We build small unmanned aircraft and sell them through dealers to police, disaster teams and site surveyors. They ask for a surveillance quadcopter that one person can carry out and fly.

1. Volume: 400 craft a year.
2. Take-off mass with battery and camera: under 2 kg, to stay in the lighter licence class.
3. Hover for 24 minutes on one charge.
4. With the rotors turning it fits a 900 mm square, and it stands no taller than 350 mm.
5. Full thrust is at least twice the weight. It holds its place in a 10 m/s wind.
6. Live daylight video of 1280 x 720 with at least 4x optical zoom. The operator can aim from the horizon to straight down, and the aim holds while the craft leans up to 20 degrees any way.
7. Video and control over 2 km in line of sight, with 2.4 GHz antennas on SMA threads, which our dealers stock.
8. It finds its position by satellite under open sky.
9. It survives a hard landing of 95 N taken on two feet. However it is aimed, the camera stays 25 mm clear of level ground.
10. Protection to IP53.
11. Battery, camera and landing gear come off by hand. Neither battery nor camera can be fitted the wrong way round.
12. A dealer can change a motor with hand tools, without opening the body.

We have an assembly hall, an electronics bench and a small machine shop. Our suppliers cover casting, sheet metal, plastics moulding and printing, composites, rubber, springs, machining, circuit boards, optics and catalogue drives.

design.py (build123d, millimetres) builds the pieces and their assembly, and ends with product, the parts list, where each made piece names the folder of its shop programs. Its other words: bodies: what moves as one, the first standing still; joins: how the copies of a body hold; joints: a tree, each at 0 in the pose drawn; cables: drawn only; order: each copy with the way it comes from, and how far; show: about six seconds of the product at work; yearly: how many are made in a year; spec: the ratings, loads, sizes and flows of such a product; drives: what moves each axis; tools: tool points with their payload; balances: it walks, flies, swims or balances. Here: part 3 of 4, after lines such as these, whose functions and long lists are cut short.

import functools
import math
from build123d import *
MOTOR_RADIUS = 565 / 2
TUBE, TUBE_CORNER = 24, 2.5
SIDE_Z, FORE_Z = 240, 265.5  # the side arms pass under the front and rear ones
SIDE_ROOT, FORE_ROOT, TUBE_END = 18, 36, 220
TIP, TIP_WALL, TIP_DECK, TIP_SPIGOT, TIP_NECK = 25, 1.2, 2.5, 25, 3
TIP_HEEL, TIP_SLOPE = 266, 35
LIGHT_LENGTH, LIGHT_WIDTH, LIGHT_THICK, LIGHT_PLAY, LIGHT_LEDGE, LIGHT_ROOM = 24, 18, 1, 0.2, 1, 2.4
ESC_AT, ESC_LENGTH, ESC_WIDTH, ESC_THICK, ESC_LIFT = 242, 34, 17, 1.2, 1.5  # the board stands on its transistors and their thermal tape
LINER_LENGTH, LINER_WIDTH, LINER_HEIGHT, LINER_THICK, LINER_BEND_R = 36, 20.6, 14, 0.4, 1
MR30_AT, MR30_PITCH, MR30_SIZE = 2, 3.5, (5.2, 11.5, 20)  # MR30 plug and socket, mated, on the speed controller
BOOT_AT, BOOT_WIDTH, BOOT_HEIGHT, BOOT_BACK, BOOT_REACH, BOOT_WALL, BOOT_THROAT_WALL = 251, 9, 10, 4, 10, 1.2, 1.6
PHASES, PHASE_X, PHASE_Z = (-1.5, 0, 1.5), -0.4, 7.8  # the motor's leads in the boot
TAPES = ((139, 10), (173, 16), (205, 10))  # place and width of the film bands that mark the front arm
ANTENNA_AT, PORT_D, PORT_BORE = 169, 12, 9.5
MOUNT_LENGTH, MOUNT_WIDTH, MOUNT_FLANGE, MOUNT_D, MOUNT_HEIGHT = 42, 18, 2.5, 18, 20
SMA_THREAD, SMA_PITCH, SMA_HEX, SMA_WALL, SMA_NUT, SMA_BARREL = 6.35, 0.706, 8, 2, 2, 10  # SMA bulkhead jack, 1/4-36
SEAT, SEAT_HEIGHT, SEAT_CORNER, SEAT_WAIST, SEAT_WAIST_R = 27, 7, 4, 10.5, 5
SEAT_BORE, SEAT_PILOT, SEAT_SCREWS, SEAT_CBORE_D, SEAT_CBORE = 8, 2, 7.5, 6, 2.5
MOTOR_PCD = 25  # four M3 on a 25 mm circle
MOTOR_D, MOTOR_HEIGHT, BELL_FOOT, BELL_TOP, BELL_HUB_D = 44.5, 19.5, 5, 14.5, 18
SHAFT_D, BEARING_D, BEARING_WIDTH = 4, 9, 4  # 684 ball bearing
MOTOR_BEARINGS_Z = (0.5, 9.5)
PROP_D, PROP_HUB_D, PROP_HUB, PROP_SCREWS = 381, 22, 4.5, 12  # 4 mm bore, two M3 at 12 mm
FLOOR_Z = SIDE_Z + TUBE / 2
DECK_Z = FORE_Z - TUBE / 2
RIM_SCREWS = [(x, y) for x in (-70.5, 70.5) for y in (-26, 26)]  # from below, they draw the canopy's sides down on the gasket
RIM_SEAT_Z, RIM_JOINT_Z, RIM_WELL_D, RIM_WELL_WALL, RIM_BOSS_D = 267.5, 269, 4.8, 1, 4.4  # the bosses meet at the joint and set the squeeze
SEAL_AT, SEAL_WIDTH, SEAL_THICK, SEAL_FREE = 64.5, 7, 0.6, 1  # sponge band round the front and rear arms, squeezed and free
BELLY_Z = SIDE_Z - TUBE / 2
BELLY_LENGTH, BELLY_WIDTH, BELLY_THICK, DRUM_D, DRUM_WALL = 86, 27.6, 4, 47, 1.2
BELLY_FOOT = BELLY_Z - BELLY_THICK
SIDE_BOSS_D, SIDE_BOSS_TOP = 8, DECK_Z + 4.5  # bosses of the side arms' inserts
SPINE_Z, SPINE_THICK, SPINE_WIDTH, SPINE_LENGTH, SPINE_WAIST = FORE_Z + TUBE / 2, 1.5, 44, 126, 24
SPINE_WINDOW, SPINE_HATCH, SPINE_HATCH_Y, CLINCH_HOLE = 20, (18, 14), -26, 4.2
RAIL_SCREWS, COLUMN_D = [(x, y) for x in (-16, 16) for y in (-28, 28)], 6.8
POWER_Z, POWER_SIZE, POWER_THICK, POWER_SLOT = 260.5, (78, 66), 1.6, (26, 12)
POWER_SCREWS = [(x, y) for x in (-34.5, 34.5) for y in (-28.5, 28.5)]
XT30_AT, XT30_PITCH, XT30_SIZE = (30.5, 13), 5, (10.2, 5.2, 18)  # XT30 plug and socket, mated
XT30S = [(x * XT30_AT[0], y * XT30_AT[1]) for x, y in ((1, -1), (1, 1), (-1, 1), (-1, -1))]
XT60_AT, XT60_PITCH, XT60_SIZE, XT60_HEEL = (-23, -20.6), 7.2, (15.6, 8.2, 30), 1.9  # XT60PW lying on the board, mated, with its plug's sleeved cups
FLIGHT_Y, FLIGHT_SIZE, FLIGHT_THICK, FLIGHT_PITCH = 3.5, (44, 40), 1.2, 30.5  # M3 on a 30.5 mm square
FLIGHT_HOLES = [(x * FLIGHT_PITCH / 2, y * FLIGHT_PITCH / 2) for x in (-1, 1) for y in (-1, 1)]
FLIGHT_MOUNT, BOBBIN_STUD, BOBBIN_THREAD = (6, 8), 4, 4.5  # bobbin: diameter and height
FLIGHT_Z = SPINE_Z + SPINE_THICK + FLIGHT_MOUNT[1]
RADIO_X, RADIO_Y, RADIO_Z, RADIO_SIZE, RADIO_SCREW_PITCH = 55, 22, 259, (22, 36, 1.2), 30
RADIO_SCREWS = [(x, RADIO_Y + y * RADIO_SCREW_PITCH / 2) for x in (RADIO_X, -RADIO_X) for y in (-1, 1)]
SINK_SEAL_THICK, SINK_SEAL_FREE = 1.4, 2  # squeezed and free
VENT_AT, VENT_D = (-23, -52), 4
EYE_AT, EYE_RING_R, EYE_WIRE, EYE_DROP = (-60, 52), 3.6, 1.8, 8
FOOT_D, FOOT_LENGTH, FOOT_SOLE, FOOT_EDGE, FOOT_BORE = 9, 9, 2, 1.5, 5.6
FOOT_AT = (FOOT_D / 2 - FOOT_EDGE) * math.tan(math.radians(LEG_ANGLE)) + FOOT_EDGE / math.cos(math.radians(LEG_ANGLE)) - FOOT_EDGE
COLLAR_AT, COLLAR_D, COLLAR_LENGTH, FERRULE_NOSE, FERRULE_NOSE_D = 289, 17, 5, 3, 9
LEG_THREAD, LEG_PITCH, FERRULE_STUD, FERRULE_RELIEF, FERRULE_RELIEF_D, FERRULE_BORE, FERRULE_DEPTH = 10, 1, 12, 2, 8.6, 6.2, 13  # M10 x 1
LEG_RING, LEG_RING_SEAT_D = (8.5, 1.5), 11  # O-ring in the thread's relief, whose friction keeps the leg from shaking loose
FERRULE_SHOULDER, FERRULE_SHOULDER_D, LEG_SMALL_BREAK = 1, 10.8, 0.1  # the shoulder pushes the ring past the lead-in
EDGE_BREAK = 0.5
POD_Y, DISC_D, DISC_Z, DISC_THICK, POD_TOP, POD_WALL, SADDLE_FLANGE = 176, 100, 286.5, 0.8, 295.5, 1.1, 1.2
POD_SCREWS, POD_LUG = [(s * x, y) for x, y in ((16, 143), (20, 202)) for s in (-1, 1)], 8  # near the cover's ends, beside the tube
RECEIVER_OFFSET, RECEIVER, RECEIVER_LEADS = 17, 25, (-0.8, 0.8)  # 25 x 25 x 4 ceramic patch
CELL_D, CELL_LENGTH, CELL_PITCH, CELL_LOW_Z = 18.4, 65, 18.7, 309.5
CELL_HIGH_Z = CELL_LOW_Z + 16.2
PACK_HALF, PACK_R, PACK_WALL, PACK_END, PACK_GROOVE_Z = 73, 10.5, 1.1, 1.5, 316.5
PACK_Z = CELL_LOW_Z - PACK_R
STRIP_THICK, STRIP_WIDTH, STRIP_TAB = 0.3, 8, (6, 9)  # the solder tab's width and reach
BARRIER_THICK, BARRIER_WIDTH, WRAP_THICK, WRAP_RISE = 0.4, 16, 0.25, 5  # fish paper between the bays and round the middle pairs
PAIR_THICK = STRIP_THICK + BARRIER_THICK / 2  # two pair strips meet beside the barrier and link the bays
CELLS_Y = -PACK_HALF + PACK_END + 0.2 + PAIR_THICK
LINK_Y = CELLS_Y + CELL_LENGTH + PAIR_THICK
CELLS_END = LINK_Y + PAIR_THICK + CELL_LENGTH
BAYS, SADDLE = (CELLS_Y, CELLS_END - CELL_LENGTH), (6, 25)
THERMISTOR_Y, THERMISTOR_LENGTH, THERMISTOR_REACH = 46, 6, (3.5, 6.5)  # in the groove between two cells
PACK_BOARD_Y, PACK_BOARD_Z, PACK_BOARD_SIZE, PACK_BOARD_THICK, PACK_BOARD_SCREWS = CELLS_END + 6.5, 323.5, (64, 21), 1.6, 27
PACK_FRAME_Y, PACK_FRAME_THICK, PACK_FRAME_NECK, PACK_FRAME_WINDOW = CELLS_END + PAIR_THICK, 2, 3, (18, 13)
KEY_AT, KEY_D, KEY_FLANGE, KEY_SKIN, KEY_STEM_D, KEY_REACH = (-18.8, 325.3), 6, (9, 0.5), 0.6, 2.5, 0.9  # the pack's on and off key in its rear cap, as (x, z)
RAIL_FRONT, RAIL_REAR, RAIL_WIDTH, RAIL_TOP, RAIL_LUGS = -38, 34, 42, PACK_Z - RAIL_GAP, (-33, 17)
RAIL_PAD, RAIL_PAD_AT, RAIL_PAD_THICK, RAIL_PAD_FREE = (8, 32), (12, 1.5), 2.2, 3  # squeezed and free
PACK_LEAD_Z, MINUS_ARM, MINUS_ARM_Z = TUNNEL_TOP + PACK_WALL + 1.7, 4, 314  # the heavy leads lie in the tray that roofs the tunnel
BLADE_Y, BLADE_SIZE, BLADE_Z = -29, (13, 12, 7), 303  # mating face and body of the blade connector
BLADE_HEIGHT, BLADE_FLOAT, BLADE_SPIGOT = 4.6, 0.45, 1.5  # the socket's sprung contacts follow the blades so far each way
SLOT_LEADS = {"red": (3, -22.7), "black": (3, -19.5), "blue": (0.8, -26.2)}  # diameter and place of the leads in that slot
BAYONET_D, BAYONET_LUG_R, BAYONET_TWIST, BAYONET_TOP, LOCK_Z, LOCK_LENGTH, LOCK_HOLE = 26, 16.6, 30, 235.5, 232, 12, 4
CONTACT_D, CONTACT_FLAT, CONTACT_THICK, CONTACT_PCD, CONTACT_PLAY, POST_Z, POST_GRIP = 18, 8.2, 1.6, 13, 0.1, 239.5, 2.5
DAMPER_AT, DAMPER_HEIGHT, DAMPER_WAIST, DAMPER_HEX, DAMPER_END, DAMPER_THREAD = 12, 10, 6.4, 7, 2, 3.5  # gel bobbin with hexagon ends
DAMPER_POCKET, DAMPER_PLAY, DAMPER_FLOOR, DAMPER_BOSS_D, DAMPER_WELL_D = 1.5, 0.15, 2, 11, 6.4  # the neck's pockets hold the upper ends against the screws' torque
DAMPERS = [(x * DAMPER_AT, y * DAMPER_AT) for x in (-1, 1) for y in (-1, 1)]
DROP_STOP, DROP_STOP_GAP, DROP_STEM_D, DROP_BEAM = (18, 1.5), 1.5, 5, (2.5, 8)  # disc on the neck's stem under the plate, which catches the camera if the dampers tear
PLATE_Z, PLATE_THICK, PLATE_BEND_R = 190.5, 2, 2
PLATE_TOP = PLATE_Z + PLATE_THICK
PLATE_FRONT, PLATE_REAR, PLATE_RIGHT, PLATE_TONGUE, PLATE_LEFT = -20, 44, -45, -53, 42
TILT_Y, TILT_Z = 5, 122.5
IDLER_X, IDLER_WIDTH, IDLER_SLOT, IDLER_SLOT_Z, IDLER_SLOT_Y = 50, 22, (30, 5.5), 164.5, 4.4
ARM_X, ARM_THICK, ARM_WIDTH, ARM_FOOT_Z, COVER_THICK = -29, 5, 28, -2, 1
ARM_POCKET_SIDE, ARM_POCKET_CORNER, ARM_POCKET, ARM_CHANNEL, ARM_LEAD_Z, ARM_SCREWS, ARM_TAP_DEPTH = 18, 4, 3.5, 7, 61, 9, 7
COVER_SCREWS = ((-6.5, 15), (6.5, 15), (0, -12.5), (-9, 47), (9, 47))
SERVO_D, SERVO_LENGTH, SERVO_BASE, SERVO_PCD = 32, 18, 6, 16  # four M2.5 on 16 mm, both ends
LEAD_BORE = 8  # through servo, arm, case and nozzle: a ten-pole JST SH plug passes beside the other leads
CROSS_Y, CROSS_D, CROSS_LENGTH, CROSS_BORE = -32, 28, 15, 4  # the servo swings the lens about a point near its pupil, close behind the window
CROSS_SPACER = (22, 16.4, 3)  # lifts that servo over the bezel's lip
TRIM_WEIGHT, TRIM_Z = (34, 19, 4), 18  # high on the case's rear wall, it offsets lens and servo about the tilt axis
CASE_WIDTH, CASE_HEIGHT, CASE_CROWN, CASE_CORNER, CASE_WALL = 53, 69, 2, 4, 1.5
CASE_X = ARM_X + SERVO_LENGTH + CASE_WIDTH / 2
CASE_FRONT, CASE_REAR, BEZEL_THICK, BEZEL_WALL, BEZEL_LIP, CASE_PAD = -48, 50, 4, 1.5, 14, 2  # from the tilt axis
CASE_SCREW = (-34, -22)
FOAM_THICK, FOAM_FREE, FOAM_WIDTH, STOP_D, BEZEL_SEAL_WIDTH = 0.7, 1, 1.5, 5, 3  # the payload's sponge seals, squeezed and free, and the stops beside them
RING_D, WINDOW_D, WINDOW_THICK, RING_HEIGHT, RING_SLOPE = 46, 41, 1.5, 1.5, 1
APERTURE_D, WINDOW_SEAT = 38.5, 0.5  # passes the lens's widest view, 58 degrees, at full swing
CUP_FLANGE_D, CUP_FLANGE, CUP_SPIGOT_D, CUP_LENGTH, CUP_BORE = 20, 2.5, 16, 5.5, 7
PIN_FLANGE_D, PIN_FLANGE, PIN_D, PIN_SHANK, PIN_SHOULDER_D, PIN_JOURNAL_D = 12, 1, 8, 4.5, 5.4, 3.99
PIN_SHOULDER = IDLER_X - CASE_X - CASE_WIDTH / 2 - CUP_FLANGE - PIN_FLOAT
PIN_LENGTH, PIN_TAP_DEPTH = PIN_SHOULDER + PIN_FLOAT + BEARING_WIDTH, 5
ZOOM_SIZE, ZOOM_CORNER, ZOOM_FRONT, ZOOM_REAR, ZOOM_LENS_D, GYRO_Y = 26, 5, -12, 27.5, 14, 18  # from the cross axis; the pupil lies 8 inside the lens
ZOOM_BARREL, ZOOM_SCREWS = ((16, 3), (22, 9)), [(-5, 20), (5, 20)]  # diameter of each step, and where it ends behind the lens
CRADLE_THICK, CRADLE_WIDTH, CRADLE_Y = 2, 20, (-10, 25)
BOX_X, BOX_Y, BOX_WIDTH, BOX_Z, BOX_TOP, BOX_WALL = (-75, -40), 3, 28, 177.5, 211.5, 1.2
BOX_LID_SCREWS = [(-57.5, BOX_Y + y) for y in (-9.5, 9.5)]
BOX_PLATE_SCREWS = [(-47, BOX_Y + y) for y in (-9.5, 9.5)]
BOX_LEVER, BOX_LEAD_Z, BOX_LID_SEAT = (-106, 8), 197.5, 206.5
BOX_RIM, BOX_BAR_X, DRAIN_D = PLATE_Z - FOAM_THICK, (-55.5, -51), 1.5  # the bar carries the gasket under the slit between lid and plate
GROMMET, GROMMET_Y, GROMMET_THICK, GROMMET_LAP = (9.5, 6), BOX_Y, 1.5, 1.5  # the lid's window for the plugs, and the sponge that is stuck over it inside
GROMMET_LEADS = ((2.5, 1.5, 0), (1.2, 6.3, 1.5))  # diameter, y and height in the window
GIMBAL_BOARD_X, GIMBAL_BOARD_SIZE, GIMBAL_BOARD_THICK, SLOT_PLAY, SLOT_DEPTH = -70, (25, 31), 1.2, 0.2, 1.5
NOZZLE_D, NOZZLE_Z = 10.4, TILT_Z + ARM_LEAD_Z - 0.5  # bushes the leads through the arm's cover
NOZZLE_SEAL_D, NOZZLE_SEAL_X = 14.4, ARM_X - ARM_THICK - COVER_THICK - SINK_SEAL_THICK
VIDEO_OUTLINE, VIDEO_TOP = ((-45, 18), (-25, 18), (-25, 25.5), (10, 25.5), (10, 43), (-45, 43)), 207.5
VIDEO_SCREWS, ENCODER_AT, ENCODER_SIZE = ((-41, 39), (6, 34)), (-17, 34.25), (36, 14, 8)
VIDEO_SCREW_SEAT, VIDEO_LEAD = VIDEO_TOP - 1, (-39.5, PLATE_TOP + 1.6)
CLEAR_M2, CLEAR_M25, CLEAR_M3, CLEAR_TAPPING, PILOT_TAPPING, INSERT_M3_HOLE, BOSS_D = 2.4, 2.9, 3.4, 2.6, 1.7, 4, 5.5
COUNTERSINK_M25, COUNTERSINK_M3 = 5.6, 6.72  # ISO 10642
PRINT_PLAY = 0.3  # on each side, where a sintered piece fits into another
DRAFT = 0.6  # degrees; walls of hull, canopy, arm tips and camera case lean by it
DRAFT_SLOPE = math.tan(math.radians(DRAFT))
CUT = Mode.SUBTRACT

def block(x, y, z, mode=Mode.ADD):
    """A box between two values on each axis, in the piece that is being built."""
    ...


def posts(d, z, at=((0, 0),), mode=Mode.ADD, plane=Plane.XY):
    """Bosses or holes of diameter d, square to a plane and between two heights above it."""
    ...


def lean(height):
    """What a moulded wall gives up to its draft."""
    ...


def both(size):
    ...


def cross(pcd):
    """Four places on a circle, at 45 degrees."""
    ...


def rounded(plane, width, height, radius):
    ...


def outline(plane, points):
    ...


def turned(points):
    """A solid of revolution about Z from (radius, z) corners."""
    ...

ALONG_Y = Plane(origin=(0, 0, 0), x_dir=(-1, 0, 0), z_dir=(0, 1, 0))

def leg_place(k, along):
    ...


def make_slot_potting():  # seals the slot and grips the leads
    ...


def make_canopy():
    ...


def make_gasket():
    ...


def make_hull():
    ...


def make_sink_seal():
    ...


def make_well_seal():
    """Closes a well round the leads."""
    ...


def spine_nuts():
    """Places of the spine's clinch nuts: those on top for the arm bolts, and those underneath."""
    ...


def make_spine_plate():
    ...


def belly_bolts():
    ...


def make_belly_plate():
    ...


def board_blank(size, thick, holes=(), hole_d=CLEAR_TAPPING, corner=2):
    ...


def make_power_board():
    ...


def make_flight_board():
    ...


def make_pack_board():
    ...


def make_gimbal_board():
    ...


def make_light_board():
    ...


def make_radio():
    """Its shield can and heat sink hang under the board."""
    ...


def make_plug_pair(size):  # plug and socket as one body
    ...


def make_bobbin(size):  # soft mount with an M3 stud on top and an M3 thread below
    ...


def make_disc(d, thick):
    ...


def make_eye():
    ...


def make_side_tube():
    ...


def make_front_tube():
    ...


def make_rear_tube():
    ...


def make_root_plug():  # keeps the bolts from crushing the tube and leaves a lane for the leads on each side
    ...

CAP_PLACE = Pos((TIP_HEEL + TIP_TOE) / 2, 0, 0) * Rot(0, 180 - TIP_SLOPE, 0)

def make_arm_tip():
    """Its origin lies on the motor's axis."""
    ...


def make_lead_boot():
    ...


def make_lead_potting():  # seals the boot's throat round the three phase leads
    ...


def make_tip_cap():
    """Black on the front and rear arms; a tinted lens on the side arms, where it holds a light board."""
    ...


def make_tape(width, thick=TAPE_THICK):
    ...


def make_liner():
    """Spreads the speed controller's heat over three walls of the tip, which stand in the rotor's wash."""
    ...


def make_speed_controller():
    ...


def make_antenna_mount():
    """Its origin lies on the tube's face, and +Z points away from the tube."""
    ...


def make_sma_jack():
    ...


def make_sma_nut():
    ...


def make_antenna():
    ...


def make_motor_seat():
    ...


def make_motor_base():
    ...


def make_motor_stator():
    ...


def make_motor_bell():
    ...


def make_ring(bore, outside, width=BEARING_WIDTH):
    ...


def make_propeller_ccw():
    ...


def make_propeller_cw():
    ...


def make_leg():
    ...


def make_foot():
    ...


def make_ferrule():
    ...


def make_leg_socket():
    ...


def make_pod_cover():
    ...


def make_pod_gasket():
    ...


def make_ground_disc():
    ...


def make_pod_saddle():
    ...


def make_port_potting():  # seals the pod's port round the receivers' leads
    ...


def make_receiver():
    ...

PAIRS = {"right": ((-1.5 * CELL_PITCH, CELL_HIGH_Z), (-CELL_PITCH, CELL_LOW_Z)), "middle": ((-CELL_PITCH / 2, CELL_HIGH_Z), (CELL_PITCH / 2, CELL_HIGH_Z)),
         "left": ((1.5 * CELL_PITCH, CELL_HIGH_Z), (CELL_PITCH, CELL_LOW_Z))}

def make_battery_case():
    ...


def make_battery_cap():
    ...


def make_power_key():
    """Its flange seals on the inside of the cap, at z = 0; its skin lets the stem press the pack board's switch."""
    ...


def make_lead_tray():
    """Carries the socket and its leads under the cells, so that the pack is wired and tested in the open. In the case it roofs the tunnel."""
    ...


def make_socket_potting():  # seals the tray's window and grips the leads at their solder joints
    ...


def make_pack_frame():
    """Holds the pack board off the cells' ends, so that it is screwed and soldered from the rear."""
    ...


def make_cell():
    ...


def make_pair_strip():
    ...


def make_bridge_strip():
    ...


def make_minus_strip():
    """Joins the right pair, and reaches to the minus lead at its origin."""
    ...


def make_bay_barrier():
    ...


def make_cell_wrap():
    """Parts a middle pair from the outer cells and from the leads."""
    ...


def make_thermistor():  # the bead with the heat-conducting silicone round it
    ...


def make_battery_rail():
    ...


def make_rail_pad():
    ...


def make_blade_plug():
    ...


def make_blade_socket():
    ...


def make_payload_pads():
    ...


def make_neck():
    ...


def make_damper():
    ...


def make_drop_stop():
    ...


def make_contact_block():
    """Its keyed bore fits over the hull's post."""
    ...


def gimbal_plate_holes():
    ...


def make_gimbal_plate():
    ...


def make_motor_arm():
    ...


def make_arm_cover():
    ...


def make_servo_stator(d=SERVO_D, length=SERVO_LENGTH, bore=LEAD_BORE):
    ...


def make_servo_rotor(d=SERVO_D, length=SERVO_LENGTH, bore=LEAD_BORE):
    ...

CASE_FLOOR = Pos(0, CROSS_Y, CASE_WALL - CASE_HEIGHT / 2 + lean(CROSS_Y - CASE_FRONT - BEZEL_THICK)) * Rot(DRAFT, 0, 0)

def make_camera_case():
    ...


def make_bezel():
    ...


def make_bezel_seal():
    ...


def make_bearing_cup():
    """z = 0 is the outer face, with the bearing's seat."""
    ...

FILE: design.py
def pin_profile():
    """(radius, z) from the journal's end to the flange, which lies on the idler arm at z = 0."""
    end, journal = PIN_LENGTH, PIN_JOURNAL_D / 2
    return [(journal - 0.3, end), (journal, end - 0.3), (journal, PIN_SHOULDER), (PIN_SHOULDER_D / 2, PIN_SHOULDER), (PIN_SHOULDER_D / 2, PIN_SHANK),
            (PIN_D / 2, PIN_SHANK), (PIN_D / 2, PIN_FLANGE), (PIN_FLANGE_D / 2, PIN_FLANGE), (PIN_FLANGE_D / 2, 0)]


def make_pivot_pin():
    with BuildPart() as part:
        add(turned([(0, PIN_LENGTH), *pin_profile(), (0, 0)]))
        posts(2.05, (0, PIN_LENGTH), mode=CUT)
        posts(2.5, (0, PIN_TAP_DEPTH), mode=CUT)
    return part.part


def make_cradle():
    """Lies between the cross servo's rotor and the zoom module."""
    with BuildPart() as part:
        extrude(rounded(Plane((0, sum(CRADLE_Y) / 2, 0)), CRADLE_WIDTH, CRADLE_Y[1] - CRADLE_Y[0], 4), CRADLE_THICK)
        posts(CLEAR_M2, (0, CRADLE_THICK), ZOOM_SCREWS, CUT)
        with Locations(*[(x, y, CRADLE_THICK) for x, y in cross(SERVO_PCD)]):
            CounterSinkHole(CLEAR_M25 / 2, COUNTERSINK_M25 / 2, counter_sink_angle=90)
    return part.part


def make_cross_spacer():
    return board_blank(CROSS_SPACER[:2], CROSS_SPACER[2], cross(SERVO_PCD), CLEAR_M25)


def make_trim_weight():
    return board_blank(TRIM_WEIGHT[:2], TRIM_WEIGHT[2], corner=1)


def make_zoom_module():
    body = ZOOM_FRONT + ZOOM_BARREL[-1][1]
    with BuildPart() as part:
        extrude(rounded(ALONG_Y.offset(body), ZOOM_SIZE, ZOOM_SIZE, ZOOM_CORNER), ZOOM_REAR - body)
        start = ZOOM_FRONT
        for d, end in ZOOM_BARREL:
            posts(d, (start, ZOOM_FRONT + end), plane=ALONG_Y)
            start = ZOOM_FRONT + end
        posts(ZOOM_LENS_D, (ZOOM_FRONT, ZOOM_FRONT + EDGE_BREAK), mode=CUT, plane=ALONG_Y)
        posts(2, (-ZOOM_SIZE / 2, 4.5 - ZOOM_SIZE / 2), ZOOM_SCREWS, CUT)
    return part.part


def make_module(size):  # small board with a shield can
    with BuildPart() as part:
        block(both(size[0]), both(size[1]), (0, 1.2))
        block(both(size[0] - 3), both(size[1] - 3), (1.2, size[2]))
    return part.part


def board_slots(z):
    """Ribs on both side walls of the control box, with the slot that holds the gimbal board."""
    for s in (-1, 1):
        wall = BOX_Y + s * (BOX_WIDTH / 2 - BOX_WALL)
        for face, way in ((GIMBAL_BOARD_X, -1), (GIMBAL_BOARD_X + GIMBAL_BOARD_THICK, 1)):
            block((face + way * SLOT_PLAY, face + way * (SLOT_PLAY + 1)), (wall, wall - s * SLOT_DEPTH), z)


def make_control_box():
    middle, length, floor = sum(BOX_X) / 2, BOX_X[1] - BOX_X[0], BOX_Z + BOX_WALL
    with BuildPart() as part:
        extrude(rounded(Plane((middle, BOX_Y, BOX_Z)), length, BOX_WIDTH, 1.5), BOX_RIM - BOX_Z)
        chamfer(part.faces().sort_by(Axis.Z)[0].edges(), EDGE_BREAK)
        extrude(rounded(Plane((middle, BOX_Y, floor)), length - 2 * BOX_WALL, BOX_WIDTH - 2 * BOX_WALL, 0.5), PLATE_Z - BOX_Z, mode=CUT)
        board_slots((floor, BOX_RIM))
        block(BOX_BAR_X, [BOX_Y + y for y in both(BOX_WIDTH)], (BOX_RIM - 1.5, BOX_RIM))
        posts(7, (floor, BOX_RIM), BOX_LID_SCREWS + BOX_PLATE_SCREWS)
        posts(STOP_D, (BOX_RIM, PLATE_Z), BOX_LID_SCREWS + BOX_PLATE_SCREWS)
        posts(3, (PLATE_Z - 5.5, PLATE_Z), BOX_LID_SCREWS, CUT)
        posts(PILOT_TAPPING, (PLATE_Z - 6, PLATE_Z), BOX_PLATE_SCREWS, CUT)
        posts(DRAIN_D, (BOX_Z, floor), [(GIMBAL_BOARD_X + x, BOX_Y) for x in (-2, 8)], CUT)  # a drain on each side of the board
        posts(NOZZLE_D, (BOX_X[1] - BOX_WALL, ARM_X - ARM_THICK), [(TILT_Y, NOZZLE_Z)], plane=Plane.YZ)
        posts(NOZZLE_SEAL_D, (NOZZLE_SEAL_X - BOX_WALL, NOZZLE_SEAL_X), [(TILT_Y, NOZZLE_Z)], plane=Plane.YZ)
        posts(LEAD_BORE, (BOX_X[1] - 2 * BOX_WALL, ARM_X), [(TILT_Y, NOZZLE_Z)], CUT, Plane.YZ)
    return part.part

def make_box_gasket():
    start, bosses = BOX_X[0] + FOAM_WIDTH, BOX_LID_SCREWS[0][0] - STOP_D
    with BuildPart() as part:
        with BuildSketch():
            with Locations((sum(BOX_X) / 2, BOX_Y)):
                RectangleRounded(BOX_X[1] - BOX_X[0], BOX_WIDTH, 1.5)
            with Locations((start, BOX_Y)):  # window for the board and its leads
                Rectangle(bosses - start, GIMBAL_BOARD_SIZE[0], align=(Align.MIN, Align.CENTER), mode=CUT)
                Rectangle(BOX_BAR_X[0] - start, 10, align=(Align.MIN, Align.CENTER), mode=CUT)
            with Locations(*BOX_LID_SCREWS, *BOX_PLATE_SCREWS):
                Circle(STOP_D / 2 + 0.2, mode=CUT)
        extrude(amount=FOAM_FREE)
    return part.part


def make_nozzle_seal():
    return make_ring(NOZZLE_D, NOZZLE_SEAL_D, SINK_SEAL_FREE)


def make_lid_grommet():
    with BuildPart() as part:
        extrude(rounded(Plane.XY, *[side + 2 * GROMMET_LAP for side in GROMMET], 2.5), GROMMET_THICK)
        for d, y, z in GROMMET_LEADS:  # a knife slit to each hole lets the lead in; it is left out
            posts(d, (0, GROMMET_THICK), [(y - GROMMET_Y, z)], CUT)
    return part.part


def make_control_lid():
    inner_x = PLATE_TONGUE - PRINT_PLAY
    middle, length, rear = (BOX_X[0] + inner_x) / 2, inner_x - BOX_X[0], BOX_Y + BOX_WIDTH / 2
    with BuildPart() as part:
        extrude(rounded(Plane((middle, BOX_Y, PLATE_Z)), length, BOX_WIDTH, 1.5), BOX_TOP - PLATE_Z)
        chamfer(part.faces().sort_by(Axis.Z)[0].edges(), 0.4)
        extrude(rounded(Plane((middle - 1.5, BOX_Y, BOX_TOP)), length + 3, BOX_WIDTH + 1.5, 1.5), -3)
        extrude(rounded(Plane((middle, BOX_Y, PLATE_Z)), length - 2 * BOX_WALL, BOX_WIDTH - 2 * BOX_WALL, 0.5), BOX_TOP - BOX_WALL - PLATE_Z, mode=CUT)
        board_slots((PLATE_Z, BOX_TOP - BOX_WALL))
        posts(6.6, (PLATE_Z, BOX_TOP - BOX_WALL), BOX_LID_SCREWS)
        posts(CLEAR_M2, (PLATE_Z, BOX_TOP), BOX_LID_SCREWS, CUT)
        posts(4.5, (BOX_LID_SEAT, BOX_TOP), BOX_LID_SCREWS, CUT)
        block((BOX_X[0] - 8, BOX_X[0] - 2), (BOX_LEVER[1] - 8, rear), (BOX_TOP - 4, BOX_TOP + 4))  # root and blade of the tab for the payload's lanyard
        with BuildSketch(Plane.XY.offset(BOX_TOP + 0.5)):
            with Locations((BOX_LEVER[0] + 8, BOX_LEVER[1])):
                SlotOverall(16, 10)
                SlotOverall(9, 3.5, mode=CUT)
        extrude(amount=2, both=True)
        blade = [(BOX_X[0] - 8, 3), (BOX_LEVER[0] + 13, 2)]
        extrude(outline(Plane.XZ.offset(-BOX_LEVER[1]), [(x, BOX_TOP + 0.5 + s * half) for s in (1, -1) for x, half in blade[::s]]), 4, both=True)
        window = Plane.YZ.offset(inner_x) * Pos(GROMMET_Y, BOX_LEAD_Z)
        extrude(rounded(Plane(window), *GROMMET, 1.5), -BOX_WALL, mode=CUT)
    return part.part


def encoder_plan(z, inset=0):
    with BuildSketch(Plane.XY.offset(z)) as plan:
        Polygon(*VIDEO_OUTLINE, align=None)
        fillet(plan.vertices(), 2)
        if inset:
            offset(amount=-inset)
    return plan.sketch


def make_encoder_cover():
    rim, (lead_x, lead_z), front = PLATE_TOP + FOAM_THICK, VIDEO_LEAD, VIDEO_OUTLINE[0][1]
    with BuildPart() as part:
        extrude(encoder_plan(rim), VIDEO_TOP - rim, dir=(0, 0, 1))
        extrude(encoder_plan(rim, BOX_WALL), VIDEO_TOP - rim - BOX_WALL, dir=(0, 0, 1), mode=CUT)
        posts(6.4, (rim, VIDEO_TOP - BOX_WALL), VIDEO_SCREWS)
        posts(STOP_D - 0.6, (PLATE_TOP, rim), VIDEO_SCREWS)
        posts(CLEAR_M2, (PLATE_TOP, VIDEO_TOP), VIDEO_SCREWS, CUT)
        posts(4.5, (VIDEO_SCREW_SEAT, VIDEO_TOP), VIDEO_SCREWS, CUT)
        with BuildSketch(Plane.XZ.offset(-front)), Locations((lead_x, rim)):  # the notch holds its lead on the gasket
            SlotCenterToCenter(2 * (lead_z - rim), 1.3, rotation=90)
        extrude(amount=-2 * BOX_WALL, mode=CUT)
    return part.part


def make_encoder_gasket():
    with BuildPart() as part:
        extrude(encoder_plan(0), FOAM_FREE, dir=(0, 0, 1))
        extrude(encoder_plan(0, FOAM_WIDTH), FOAM_FREE, dir=(0, 0, 1), mode=CUT)
    return part.part


# ---------------------------------------------------------------- standard parts
def make_screw(d, length, head_d, head):
    with BuildPart() as part:
        add(turned([(0, -length), (d * 0.38, -length), (d / 2, d * 0.12 - length), (d / 2, 0), (head_d / 2, 0), (head_d / 2, head * 0.3), (head_d * 0.3, head), (0, head)]))
        with BuildSketch(Plane.XY.offset(head)):
            RegularPolygon(d * 0.33, 6, major_radius=False)
        extrude(amount=-head * 0.6, mode=CUT)
    return part.part


def make_countersunk_screw(length, d=3, head_d=COUNTERSINK_M3):
    return turned([(0, -length), (d / 2, -length), (d / 2, (d - head_d) / 2), (head_d / 2, 0), (0, 0)])


def make_thumb_screw():
    return turned([(0, -LOCK_LENGTH), (1.5, -LOCK_LENGTH), (1.5, 0), (3.5, 0), (4, 0.5), (4, 4.5), (3.5, 5), (0, 5)])


def make_o_ring(bore, cord):
    with BuildPart() as part:
        Torus((bore + cord) / 2, cord / 2)
    return part.part


def make_insert(d):
    return turned([(d / 2, 0), (d / 2 + 0.5, 0), (d / 2 + 0.5, -4), (d / 2, -4)])


def make_clinch_nut():
    return turned([(1.5, -0.9), (CLINCH_HOLE / 2, -0.9), (CLINCH_HOLE / 2, 0), (3.15, 0), (3.15, 1.5), (1.5, 1.5)])


# ---------------------------------------------------------------- places
FLIP = Rot(180, 0, 0)
# name, heading of the arm, height of its axis, motor hanging, angle of the propeller
ROTORS = (("front", -90, FORE_Z, False, 5), ("left", 0, SIDE_Z, False, 89), ("rear", 90, FORE_Z, True, 2), ("right", 180, SIDE_Z, False, 93))
ARMS = [Pos(0, 0, z) * Rot(0, 0, heading) * (FLIP if hangs else Location()) for _, heading, z, hangs, _ in ROTORS]
ROOTS = [FORE_ROOT if row[2] == FORE_Z else SIDE_ROOT for row in ROTORS]
SEATS = [arm * Pos(MOTOR_RADIUS, 0, TIP / 2) for arm in ARMS]
MOTORS = [seat * Pos(0, 0, SEAT_HEIGHT) for seat in SEATS]
BELLS = [Pos(motor.position) * Rot(0, 0, row[4]) * (FLIP if row[3] else Location()) for motor, row in zip(MOTORS, ROTORS)]
FORE, SIDES = (0, 2), (1, 3)
MOUNTS = [ARMS[k] * Pos(ANTENNA_AT, 0, -TUBE / 2) * FLIP for k in SIDES]
SMA_SEAT = MOUNT_HEIGHT - SMA_NUT - 0.5 - SMA_WALL
CAMERA = Pos(CASE_X, TILT_Y, TILT_Z)
TO_X, FROM_X, TO_Y, FROM_Y = Rot(0, 90, 0), Rot(0, -90, 0), Rot(-90, 0, 0), Rot(90, 0, 0)
TILT_SERVO = Pos(ARM_X, TILT_Y, TILT_Z) * TO_X
CROSS_SERVO = CAMERA * CASE_FLOOR * Pos(0, 0, CROSS_SPACER[2])
CRADLE = CROSS_SERVO * Pos(0, 0, CROSS_LENGTH)
ZOOM = CRADLE * Pos(0, 0, CRADLE_THICK + ZOOM_SIZE / 2)
LINER = Pos(ESC_AT, 0, TIP_WALL - TIP / 2 + lean(TIP_HEEL - ESC_AT)) * Rot(0, DRAFT, 0)  # in an arm's frame, on the floor of the tip
ESC = LINER * Pos(0, 0, LINER_THICK)
MR30 = ESC * Pos(MR30_AT, 0, ESC_LIFT + ESC_THICK + MR30_SIZE[0] / 2) * TO_X
XT60 = Pos(XT60_AT[0], XT60_AT[1] + XT60_HEEL, POWER_Z + POWER_THICK + XT60_SIZE[1] / 2) * FROM_Y
RADIOS = [Pos(x, RADIO_Y, RADIO_Z) for x in (RADIO_X, -RADIO_X)]
MOTOR_ARM = Plane((ARM_X, TILT_Y, TILT_Z), x_dir=(0, -1, 0), z_dir=(-1, 0, 0)).location
CUP = CAMERA * Pos(CASE_WIDTH / 2 + CUP_FLANGE, 0, 0) * TO_X
PACK_BOARD = Pos(0, PACK_BOARD_Y, PACK_BOARD_Z) * ALONG_Y.location
GIMBAL_BOARD = Pos(GIMBAL_BOARD_X, BOX_Y, BOX_Z + BOX_WALL + GIMBAL_BOARD_SIZE[1] / 2) * Plane.YZ.location


def cell_places():
    """Six pairs in series, from right to left in the front bay and back in the rear one. The outer pairs point their plus rearward, the middle pairs forward."""
    for bay in BAYS:
        for name, pair in PAIRS.items():
            for x, z in pair:
                yield Pos(x, bay + CELL_LENGTH, z) * FROM_Y if name == "middle" else Pos(x, bay, z) * TO_Y


def strip_place(name, y):
    """An outer pair's strip, with its tab toward the case."""
    (x0, z0), (x1, z1) = PAIRS[name] if name == "right" else PAIRS[name][::-1]
    return Plane(((x0 + x1) / 2, y, (z0 + z1) / 2), x_dir=(x1 - x0, 0, z1 - z0), z_dir=(0, 1, 0)).location


def bridge_place(name, y):
    """A strip from the middle pair to an outer one, with its front face at y."""
    return Pos(0, y, CELL_HIGH_Z) * ALONG_Y.location if name == "right" else Pos(0, y + STRIP_THICK, CELL_HIGH_Z) * FROM_Y


if __name__ == "__main__":
    m3x5, m3x8, m3x30 = (make_screw(3, length, 5.7, 1.65) for length in (5, 8, 30))
    m25x5, m25x6, m25x8 = (make_screw(2.5, length, 4.7, 1.4) for length in (5, 6, 8))
    m2x5, m2x16, m2x20 = (make_screw(2, length, 4, 1.6) for length in (5, 16, 20))
    tapping, cradle_screw = make_screw(2.2, 6.5, 4.2, 1.83), make_countersunk_screw(5, 2.5, COUNTERSINK_M25)
    rail_screw, belly_screw, insert_m3, insert_m2, clinch = make_countersunk_screw(25), make_countersunk_screw(35), make_insert(3), make_insert(2), make_clinch_nut()
    side_tube, root_plug, tip, boot, potting, cap = make_side_tube(), make_root_plug(), make_arm_tip(), make_lead_boot(), make_lead_potting(), make_tip_cap()
    esc, light, narrow_tape, seat = make_speed_controller(), make_light_board(), make_tape(TAPES[0][1]), make_motor_seat()
    base, stator, bell, ccw, cw = make_motor_base(), make_motor_stator(), make_motor_bell(), make_propeller_ccw(), make_propeller_cw()
    motor_bearing, inner_ring, outer_ring = make_ring(SHAFT_D + 0.04, BEARING_D), make_ring(SHAFT_D, 5.6), make_ring(5.7, BEARING_D)
    mount, jack, nut, antenna = make_antenna_mount(), make_sma_jack(), make_sma_nut(), make_antenna()
    leg, foot, ferrule, leg_socket, leg_ring = make_leg(), make_foot(), make_ferrule(), make_leg_socket(), make_o_ring(*LEG_RING)
    arm_seal, well_seal, sink_seal, liner, mr30 = make_tape(SEAL_WIDTH, SEAL_FREE), make_well_seal(), make_sink_seal(), make_liner(), make_plug_pair(MR30_SIZE)
    radio, xt30, flight_mount, damper, receiver = make_radio(), make_plug_pair(XT30_SIZE), make_bobbin(FLIGHT_MOUNT), make_damper(), make_receiver()
    cell, pair_strip, bridge_strip, wrap, rail_pad = make_cell(), make_pair_strip(), make_bridge_strip(), make_cell_wrap(), make_rail_pad()
    bridges = (("left", CELLS_Y - STRIP_THICK), ("right", LINK_Y - PAIR_THICK), ("right", LINK_Y + BARRIER_THICK / 2), ("left", CELLS_END))
    nuts_on_top, nuts_below = spine_nuts()
    power_top, prop_z = POWER_Z + POWER_THICK, MOTOR_HEIGHT + PROP_HUB / 2
    assembly = Compound(children=[
        Location() * make_hull(),  # Hull-1
        Location() * make_canopy(),  # Canopy-1
        Location() * make_gasket(),  # Gasket-1
        *[Pos(x, y, RIM_SEAT_Z) * FLIP * tapping for x, y in RIM_SCREWS],  # Rim screw
        Pos(0, 0, SPINE_Z) * make_spine_plate(),  # Spine plate-1
        Pos(0, 0, BELLY_FOOT) * make_belly_plate(),  # Belly plate-1
        *[Pos(x, y, SPINE_Z + SPINE_THICK) * clinch for x, y in nuts_on_top],  # Clinch nut
        *[Pos(x, y, SPINE_Z) * FLIP * clinch for x, y in nuts_below],  # Clinch nut
        *[Pos(x, y, BELLY_FOOT) * FLIP * belly_screw for x, y in belly_bolts()],  # Belly screw
        *[Pos(x, y, FLOOR_Z) * FLIP * m3x30 for x, y in nuts_on_top],  # Arm bolt
        Pos(*EYE_AT, FLOOR_Z) * FLIP * insert_m3,  # Insert M3-1
        Pos(0, DRUM_D / 2, LOCK_Z) * TO_Y * insert_m3,  # Insert M3-2
        *[Pos(x, y, SIDE_BOSS_TOP) * insert_m3 for x, y in belly_bolts()],  # Insert M3
        Pos(*EYE_AT, FLOOR_Z) * Rot(0, 0, -45) * make_eye(),  # Tether eye-1
        Pos(*VENT_AT, DECK_Z) * make_disc(10, 0.3),  # Vent membrane-1
        *[Pos(0, 0, DECK_Z) * Rot(0, 0, ROTORS[k][1]) * well_seal for k in SIDES],  # Well seal
        Pos(0, 0, POWER_Z) * make_power_board(),  # Power board-1
        *[Pos(x, y, power_top) * xt30 for x, y in XT30S],  # Arm connector
        XT60 * make_plug_pair(XT60_SIZE),  # Battery connector-1
        *[Pos(x, y, power_top) * tapping for x, y in POWER_SCREWS],  # Board screw
        *[place * Pos(0, 0, DECK_Z - RADIO_Z) * sink_seal for place in RADIOS],  # Sink seal
        RADIOS[0] * radio,  # Data radio-1
        RADIOS[1] * radio,  # Video radio-1
        *[Pos(x, y, RADIO_Z + RADIO_SIZE[2]) * tapping for x, y in RADIO_SCREWS],  # Board screw
        *[Pos(x, y + FLIGHT_Y, FLIGHT_Z) * FLIP * flight_mount for x, y in FLIGHT_HOLES],  # Flight board mount
        Pos(0, FLIGHT_Y, FLIGHT_Z) * make_flight_board(),  # Flight board-1
        *[Pos(x, y + FLIGHT_Y, FLIGHT_Z + FLIGHT_THICK) * m3x5 for x, y in FLIGHT_HOLES],  # Flight board screw
        ARMS[0] * make_front_tube(),  # Front tube-1
        ARMS[2] * make_rear_tube(),  # Rear tube-1
        *[ARMS[k] * side_tube for k in SIDES],  # Side tube
        *[arm * Pos(root, 0, 0) * root_plug for arm, root in zip(ARMS, ROOTS)],  # Root plug
        *[ARMS[k] * Pos(SEAL_AT + 0.5 + SEAL_WIDTH / 2, 0, 0) * arm_seal for k in FORE],  # Arm seal
        *[arm * Pos(MOTOR_RADIUS, 0, 0) * tip for arm in ARMS],  # Arm tip
        *[arm * LINER * liner for arm in ARMS],  # Liner
        *[arm * ESC * esc for arm in ARMS],  # Speed controller
        *[arm * MR30 * mr30 for arm in ARMS],  # Motor connector
        *[arm * Pos(BOOT_AT, 0, TIP / 2) * boot for arm in ARMS],  # Lead boot
        *[arm * Pos(BOOT_AT, 0, TIP / 2) * potting for arm in ARMS],  # Lead potting
        *[ARMS[k] * CAP_PLACE * cap for k in FORE],  # Tip cap
        ARMS[1] * CAP_PLACE * cap,  # Red lens-1
        ARMS[3] * CAP_PLACE * cap,  # Green lens-1
        *[ARMS[k] * CAP_PLACE * Pos(0, 0, -LIGHT_THICK) * light for k in SIDES],  # Light board
        *[ARMS[0] * Pos(at, 0, 0) * narrow_tape for at, _ in TAPES[::2]],  # Narrow tape
        ARMS[0] * Pos(TAPES[1][0], 0, 0) * make_tape(TAPES[1][1]),  # Wide tape-1
        *[place * seat for place in SEATS],  # Motor seat
        *[place * Pos(x, 0, DRAFT_SLOPE * x - TIP_DECK) * FLIP * m3x8 for place in SEATS for x in (-SEAT_SCREWS, SEAT_SCREWS)],  # Seat screw
        *[place * Pos(x, y, SEAT_CBORE) * FLIP * m3x8 for place in SEATS for x, y in cross(MOTOR_PCD)],  # Motor screw
        *[place * base for place in MOTORS],  # Motor base
        *[place * stator for place in MOTORS],  # Motor stator
        *[place * Pos(0, 0, z) * motor_bearing for place in MOTORS for z in MOTOR_BEARINGS_Z],  # Motor bearing
        *[place * bell for place in BELLS],  # Motor bell
        *[BELLS[k] * Pos(0, 0, prop_z) * (FLIP if ROTORS[k][3] else Location()) * cw for k in FORE],  # Propeller CW
        *[BELLS[k] * Pos(0, 0, prop_z) * ccw for k in SIDES],  # Propeller CCW
        *[place * Pos(x, 0, MOTOR_HEIGHT + PROP_HUB) * m3x8 for place in BELLS for x in both(PROP_SCREWS)],  # Propeller screw
        *[place * mount for place in MOUNTS],  # Antenna mount
        *[place * Pos(0, 0, SMA_SEAT) * jack for place in MOUNTS],  # Antenna jack
        *[place * Pos(0, 0, SMA_SEAT + SMA_WALL) * nut for place in MOUNTS],  # Jack nut
        *[place * Pos(0, 0, SMA_SEAT + SMA_WALL + SMA_NUT) * antenna for place in MOUNTS],  # Antenna
        Location() * make_pod_saddle(),  # Pod saddle-1
        Pos(0, POD_Y, SPINE_Z) * make_port_potting(),  # Port potting-1
        Pos(0, POD_Y, DISC_Z) * make_ground_disc(),  # Ground disc-1
        Pos(0, 0, DISC_Z + DISC_THICK) * make_pod_gasket(),  # Pod gasket-1
        Location() * make_pod_cover(),  # Pod cover-1
        Pos(0, POD_Y - RECEIVER_OFFSET, DISC_Z + DISC_THICK) * receiver,  # Compass receiver-1
        Pos(0, POD_Y + RECEIVER_OFFSET, DISC_Z + DISC_THICK) * receiver,  # Satellite receiver-1
        *[Pos(x, y, DISC_Z - SADDLE_FLANGE) * FLIP * tapping for x, y in POD_SCREWS],  # Pod screw
        *[leg_place(k, COLLAR_AT) * leg_socket for k in range(4)],  # Leg socket
        *[leg_place(k, COLLAR_AT) * ferrule for k in range(4)],  # Ferrule
        *[leg_place(k, COLLAR_AT + FERRULE_SHOULDER + FERRULE_RELIEF / 2) * leg_ring for k in range(4)],  # Leg ring
        *[leg_place(k, FOOT_AT + FOOT_SOLE) * leg for k in range(4)],  # Leg
        *[leg_place(k, FOOT_AT) * foot for k in range(4)],  # Foot
        Location() * make_battery_rail(),  # Battery rail-1
        *[Pos(x, y, RAIL_TOP - 0.1) * rail_screw for x, y in RAIL_SCREWS],  # Rail screw
        *[Pos(x, RAIL_PAD_AT[1], PACK_Z - RAIL_PAD_THICK) * rail_pad for x in both(2 * RAIL_PAD_AT[0])],  # Rail pad
        Pos(0, BLADE_Y, BLADE_Z) * make_blade_plug(),  # Blade plug-1
        Location() * make_slot_potting(),  # Slot potting-1
        Pos(0, BLADE_Y, BLADE_Z) * make_blade_socket(),  # Blade socket-1
        Location() * make_lead_tray(),  # Lead tray-1
        Location() * make_socket_potting(),  # Socket potting-1
        Location() * make_battery_case(),  # Battery case-1
        Location() * make_battery_cap(),  # Battery cap-1
        Pos(KEY_AT[0], PACK_HALF - PACK_END, KEY_AT[1]) * TO_Y * make_power_key(),  # Power key-1
        *[place * cell for place in cell_places()],  # Cell
        *[Pos(0, bay, CELL_HIGH_Z) * wrap for bay in BAYS],  # Cell wrap
        Pos(0, CELLS_Y, MINUS_ARM_Z) * FROM_Y * make_minus_strip(),  # Minus strip-1
        *[bridge_place(name, y) * bridge_strip for name, y in bridges],  # Bridge strip
        *[strip_place(name, y) * pair_strip for name, y in (("left", LINK_Y - PAIR_THICK), ("left", LINK_Y), ("right", CELLS_END))],  # Pair strip
        bridge_place("right", LINK_Y - BARRIER_THICK / 2) * make_bay_barrier(),  # Bay barrier-1
        strip_place("left", THERMISTOR_Y) * make_thermistor(),  # Cell thermistor-1
        Pos(0, PACK_FRAME_Y - PACK_BOARD_Y, 0) * PACK_BOARD * make_pack_frame(),  # Pack frame-1
        PACK_BOARD * make_pack_board(),  # Pack board-1
        *[PACK_BOARD * Pos(x, 0, PACK_BOARD_THICK) * tapping for x in (-PACK_BOARD_SCREWS, PACK_BOARD_SCREWS)],  # Board screw
        Pos(0, 0, BAYONET_TOP) * make_contact_block(),  # Payload contacts-1
        Pos(0, 0, BAYONET_TOP - CONTACT_THICK) * make_payload_pads(),  # Payload pads-1
        Pos(0, BAYONET_D / 2 - PRINT_PLAY + LOCK_LENGTH, LOCK_Z) * TO_Y * make_thumb_screw(),  # Lock screw-1
        Location() * make_neck(),  # Neck-1
        *[Pos(x, y, PLATE_TOP) * damper for x, y in DAMPERS],  # Damper
        *[Pos(x, y, PLATE_Z) * FLIP * m3x5 for x, y in DAMPERS],  # Damper screw
        *[Pos(x, y, PLATE_TOP + DAMPER_HEIGHT + DAMPER_FLOOR) * m3x5 for x, y in DAMPERS],  # Damper screw
        Pos(0, 0, PLATE_Z - DROP_STOP_GAP) * FLIP * make_drop_stop(),  # Drop stop-1
        Pos(0, 0, PLATE_Z - DROP_STOP_GAP - DROP_STOP[1]) * FLIP * tapping,  # Stop screw-1
        Location() * make_gimbal_plate(),  # Gimbal plate-1
        MOTOR_ARM * make_motor_arm(),  # Motor arm-1
        *[Pos(x, y, PLATE_TOP) * m25x8 for x, y in gimbal_plate_holes()[1][1]],  # Yoke screw
        MOTOR_ARM * Pos(0, 0, ARM_THICK) * make_arm_cover(),  # Arm cover-1
        *[MOTOR_ARM * Pos(x, y, ARM_THICK + COVER_THICK) * m2x5 for x, y in COVER_SCREWS],  # Cover screw
        TILT_SERVO * make_servo_stator(),  # Servo stator-1
        TILT_SERVO * make_servo_rotor(),  # Servo rotor-1
        CROSS_SERVO * make_servo_stator(CROSS_D, CROSS_LENGTH, CROSS_BORE),  # Cross stator-1
        CROSS_SERVO * make_servo_rotor(CROSS_D, CROSS_LENGTH, CROSS_BORE),  # Cross rotor-1
        *[TILT_SERVO * Pos(x, y, ARM_POCKET - ARM_THICK) * FLIP * m25x5 for x, y in cross(SERVO_PCD)],  # Servo screw
        *[TILT_SERVO * Pos(x, y, SERVO_LENGTH + CASE_WALL + lean(y - CASE_FRONT - BEZEL_THICK)) * m25x5 for x, y in cross(SERVO_PCD)],  # Servo screw
        CAMERA * CASE_FLOOR * make_cross_spacer(),  # Cross spacer-1
        *[CAMERA * CASE_FLOOR * Pos(x, y, -CASE_WALL) * FLIP * m25x8 for x, y in cross(SERVO_PCD)],  # Cross screw

        CAMERA * Pos(0, CASE_REAR - CASE_PAD, TRIM_Z) * FROM_Y * make_trim_weight(),  # Trim weight-1
        CAMERA * make_camera_case(),  # Camera case-1
        CAMERA * make_bezel(),  # Bezel-1
        CAMERA * make_bezel_seal(),  # Bezel seal-1
        CAMERA * Pos(0, CASE_FRONT + WINDOW_SEAT, 0) * FROM_Y * make_disc(WINDOW_D, WINDOW_THICK),  # Window-1
        *[CAMERA * Pos(s * CASE_WIDTH / 2, *CASE_SCREW) * Rot(0, s * 90, 0) * tapping for s in (-1, 1)],  # Case screw
        CUP * make_bearing_cup(),  # Bearing cup-1
        CUP * Pos(0, 0, -BEARING_WIDTH) * outer_ring,  # Idler outer ring-1
        CUP * Pos(0, 0, -BEARING_WIDTH) * inner_ring,  # Idler inner ring-1
        Pos(IDLER_X, TILT_Y, TILT_Z) * FROM_X * make_pivot_pin(),  # Pivot pin-1
        Pos(IDLER_X + PLATE_THICK, TILT_Y, TILT_Z) * TO_X * m25x6,  # Pivot screw-1
        CRADLE * make_cradle(),  # Cradle-1
        *[CRADLE * Pos(x, y, CRADLE_THICK) * cradle_screw for x, y in cross(SERVO_PCD)],  # Cradle screw
        ZOOM * make_zoom_module(),  # Zoom module-1
        *[CRADLE * Pos(x, y, 0) * FLIP * m2x5 for x, y in ZOOM_SCREWS],  # Zoom screw
        ZOOM * Pos(0, GYRO_Y, ZOOM_SIZE / 2) * make_module((12, 12, 2.5)),  # Camera gyro-1
        Location() * make_control_box(),  # Control box-1
        Pos(0, 0, BOX_RIM) * make_box_gasket(),  # Box gasket-1
        Pos(NOZZLE_SEAL_X, TILT_Y, NOZZLE_Z) * TO_X * make_nozzle_seal(),  # Nozzle seal-1
        Pos(PLATE_TONGUE - PRINT_PLAY - BOX_WALL - GROMMET_THICK, GROMMET_Y, BOX_LEAD_Z) * Plane.YZ.location * make_lid_grommet(),  # Lid grommet-1
        Location() * make_control_lid(),  # Control lid-1
        GIMBAL_BOARD * make_gimbal_board(),  # Gimbal board-1
        *[Pos(x, y, PLATE_Z) * insert_m2 for x, y in BOX_LID_SCREWS],  # Insert M2
        *[Pos(x, y, BOX_LID_SEAT) * m2x20 for x, y in BOX_LID_SCREWS],  # Lid screw
        *[Pos(x, y, PLATE_TOP) * tapping for x, y in BOX_PLATE_SCREWS],  # Box screw
        Pos(*ENCODER_AT, PLATE_TOP) * make_module(ENCODER_SIZE),  # Video encoder-1
        Location() * make_encoder_cover(),  # Encoder cover-1
        Pos(0, 0, PLATE_TOP) * make_encoder_gasket(),  # Encoder gasket-1
        *[Pos(x, y, VIDEO_SCREW_SEAT) * m2x16 for x, y in VIDEO_SCREWS],  # Encoder screw
    ])


# ---------------------------------------------------------------- wiring
SOCKET_HEIGHT = 4.3  # upright JST SH socket
# Sockets on the power board, the underside of the flight board and the gimbal board, in each board's own frame
POWER_SOCKETS = {"front": (-6.4, -26), "left": (26, -4.5), "rear": (26, 25), "right": (-26, 4.5), "flight": (0, 13), "payload": (0, -10.5), "video": (-33, 0)}
FLIGHT_SOCKETS = {"payload": (0, -8.5), "radio": (0, -2), "power": (0, 4.5), "receivers": (0, 11)}
FLIGHT_PACK_SOCKET = (5, -16.5)
GIMBAL_SOCKETS = {"payload": (-1.5, 3.3), "video": (0, 10.5), "camera": (0, -4), "servos": (0, -10.7)}
LIGHT_PADS = 9
SLACK = 21  # reach of the loops under the spine, by which the flight board is lifted to its plugs


def bends(body, d, corners, place=Location()):
    """Points and headings along straight runs that are joined by bends of three diameters' radius."""
    p = [(place * Pos(*c)).position for c in corners]
    ways = [(b - a).normalized() for a, b in zip(p, p[1:])]
    marks = [(p[0], ways[0])]
    for corner, before, after in zip(p[1:], ways, ways[1:]):
        reach = max(3.15 * d * math.tan(math.radians(before.get_angle(after)) / 2), d)
        marks += [(corner - before * reach, before), (corner + after * reach, after)]
    marks.append((p[-1], ways[-1]))
    return [[body, [round(v, 2) for v in at], [round(v, 3) for v in way]] for at, way in marks]


def lead(d, colour, corners, place=Location(), body="frame"):
    return {"d": d, "finish": f"{colour} rubber", "through": bends(body, d, corners, place)}


def arm_leads(k):
    name, heading, z, hangs, _ = ROTORS[k]
    turn, lane, arch, plug = Rot(0, 0, heading), 6.4, 286.8, POWER_Z + POWER_THICK + XT30_SIZE[2]
    pads = (ESC * Pos(-ESC_LENGTH / 2, 0, ESC_LIFT + ESC_THICK + 0.6)).position
    near, esc = pads.X, z + pads.Z * (-1 if hangs else 1)
    socket = (turn.inverse() * Pos(*POWER_SOCKETS[name], POWER_Z + POWER_THICK + SOCKET_HEIGHT)).position
    leads = []
    for s, colour in ((1, "red"), (-1, "black")):  # a twisted pair, drawn side by side
        pin = XT30_AT[0] - s * XT30_PITCH / 2
        if k in FORE:  # it lies on the tube's floor, as far from the compass as it can
            level = z + 3.3 + s * 1.2
            way = [(near, 4 + s * 1.1, esc), (near - 6, 4 + s * 1.1, esc), (190, 4 + s * 1.1, z - 9 if hangs else esc), (110, 4 + s * 1.1, z - 9), (75, lane, level), (29, lane, level), (29, pin, level), (29, pin, arch),
                   (XT30_AT[1], pin, arch), (XT30_AT[1], pin, plug)]
        else:
            level = 269 + s * 1.2
            way = [(near, s * 4, esc), (near - 8, s * 4, esc), (185, s * lane, z + 3), (10, s * lane, z + 3), (10, s * 2, level), (pin, -1, level), (pin, -1, arch), (pin, XT30_AT[1], arch), (pin, XT30_AT[1], plug)]
        leads.append(lead(2, colour, way, turn))
    over = (socket.X, socket.Y, 271.5)
    if k in FORE:
        across = [(socket.X + 4, -lane, 271.5)] if name == "rear" else []
        leads.append(lead(1.2, "white", [(near, 0, esc), (near - 8, 0, esc), (185, -lane, 271.5), *across, over, tuple(socket)], turn))
    else:
        inside = [(150, -lane, z - 1), (6.6, -lane, z - 1), (6.6, -3, 271.5), over, tuple(socket)]
        pad = (CAP_PLACE * Pos(LIGHT_PADS, 0, -LIGHT_THICK - 0.5)).position
        leads.append(lead(1.2, "white", [(near, 0, esc), (near - 8, 0, esc), (185, -3, z - 1), *inside], turn))
        leads.append(lead(1.2, "yellow", [(pad.X, 0, z + pad.Z), (271, -7, z), (242, -5, z + 6), (185, -3.5, z + 6), *[(u, v, w + 1.3 * (w < socket.Z - 1)) for u, v, w in inside]], turn))
        tail, radio = BELLY_Z - SMA_SEAT + 8, (turn.inverse() * RADIOS[k // 2] * Pos(0, -RADIO_SCREW_PITCH / 2 - 1, 0)).position
        leads.append(lead(1.2, "grey", [(ANTENNA_AT, 0, tail), (ANTENNA_AT, 0, z - 5), (150, lane, z - 5), (12.7, lane, z - 5), (12.7, lane, DECK_Z + 5), (RADIO_X - 23, lane, DECK_Z + 5), (RADIO_X - 10, lane, DECK_Z + 2),
                                        (RADIO_X - 6, radio.Y, RADIO_Z)], turn))
    height, cups = TIP / 2 + PHASE_Z, (MR30 * Pos(0, 0, MR30_SIZE[2])).position
    for v in PHASES:  # the loop leaves slack to pull the plug at the tip's mouth
        pole, back = MR30_PITCH * v / PHASES[-1], cups.X + 4.5
        leads.append(lead(1.2, "black", [(cups.X, pole, cups.Z), (back, pole, cups.Z), (back, v, 3.5), (BOOT_AT + PHASE_X, v, 3.5), (BOOT_AT + PHASE_X, v, height), (MOTOR_RADIUS - 9.6, v, height)], ARMS[k]))
    return leads


def body_leads():
    under = {name: (x, y + FLIGHT_Y, FLIGHT_Z - SOCKET_HEIGHT) for name, (x, y) in FLIGHT_SOCKETS.items()}
    on = {name: (x, y, POWER_Z + POWER_THICK + SOCKET_HEIGHT) for name, (x, y) in POWER_SOCKETS.items()}
    at = lambda p, z: (p[0], p[1], z)
    radio = (RADIO_X - 6.5, RADIO_Y - 6, RADIO_Z + RADIO_SIZE[2])
    cups, pod = (XT60 * Pos(0, 0, XT60_SIZE[2])).position, DISC_Z + DISC_THICK + 2
    pack_socket = (FLIGHT_PACK_SOCKET[0], FLIGHT_Y - FLIGHT_SIZE[1] / 2, FLIGHT_Z + FLIGHT_THICK + 1.5)
    leads, slot, loop, slack, (thin, data) = [], BLADE_Z - BLADE_SPIGOT, 285.5, 274, SLOT_LEADS["blue"]
    for colour, s in (("red", -1), ("black", 1)):  # a loop round the canopy's column gives slack to lift the canopy and reach the plug
        (d, y), x, front, side = SLOT_LEADS[colour], cups.X + s * XT60_PITCH / 2, -60.5 - s * 1.6, -48.5 - s * 1.6
        leads.append(lead(d, colour, [(0, y, slot), (0, y, loop), (side, y, loop - 2), (side, front, 272.5), (x, front, cups.Z), (x, cups.Y, cups.Z)]))
    leads += [
        lead(thin, "blue", [(0, data, slot), (0, data, pack_socket[2]), (0, -55, pack_socket[2]), (pack_socket[0] + 0.2, -55, pack_socket[2]), pack_socket]),
        lead(1.5, "grey", [on["flight"], at(on["flight"], slack), (-SLACK, on["flight"][1], slack), (-SLACK, 2, slack), at(under["power"], slack), under["power"]]),
        lead(1.2, "blue", [(0, 0, POST_Z), (0, 0, slack), (-SLACK, -0.5, slack), (-SLACK, -9, slack), at(under["payload"], slack), under["payload"]]),
        lead(1.2, "red", [(0, -1.3, POST_Z), (0, -1.3, 271.5), at(on["payload"], 271.5), on["payload"]]),
        lead(1.2, "green", [(-1.1, 0.8, POST_Z), (-1.1, 0.8, DECK_Z + 4.6), (-18, 6.4, DECK_Z + 4.6), (14 - RADIO_X, 8.5, DECK_Z + 3), (8 - RADIO_X, 9, RADIO_Z)]),
        lead(1.2, "red", [on["video"], at(on["video"], 270.5), (-radio[0], 0, 271.5), (-radio[0], radio[1], 271.5), (-radio[0], radio[1], radio[2])]),
        lead(1.2, "white", [under["radio"], at(under["radio"], 274.5), (22, 6, 274.5), (radio[0], 6, 272.5), at(radio, 272.5), radio]),
    ]
    for s, x in zip((-1, 1), RECEIVER_LEADS):
        y = under["receivers"][1] - x
        leads.append(lead(1.2, "purple", [(x, POD_Y + s * (RECEIVER_OFFSET - RECEIVER / 2 - 0.5), pod + 0.3), (x, POD_Y, pod + 0.3), (x, POD_Y, FORE_Z + 2), (x + 6.4, 150, FORE_Z + 2), (x + 6.4, 24.5 + x, FORE_Z + 4),
                                         (SLACK + x, 24.5 + x, FORE_Z + 4), (SLACK + x, y, FORE_Z + 6), (x, y, slack), (x, y, under["receivers"][2])]))
    return leads
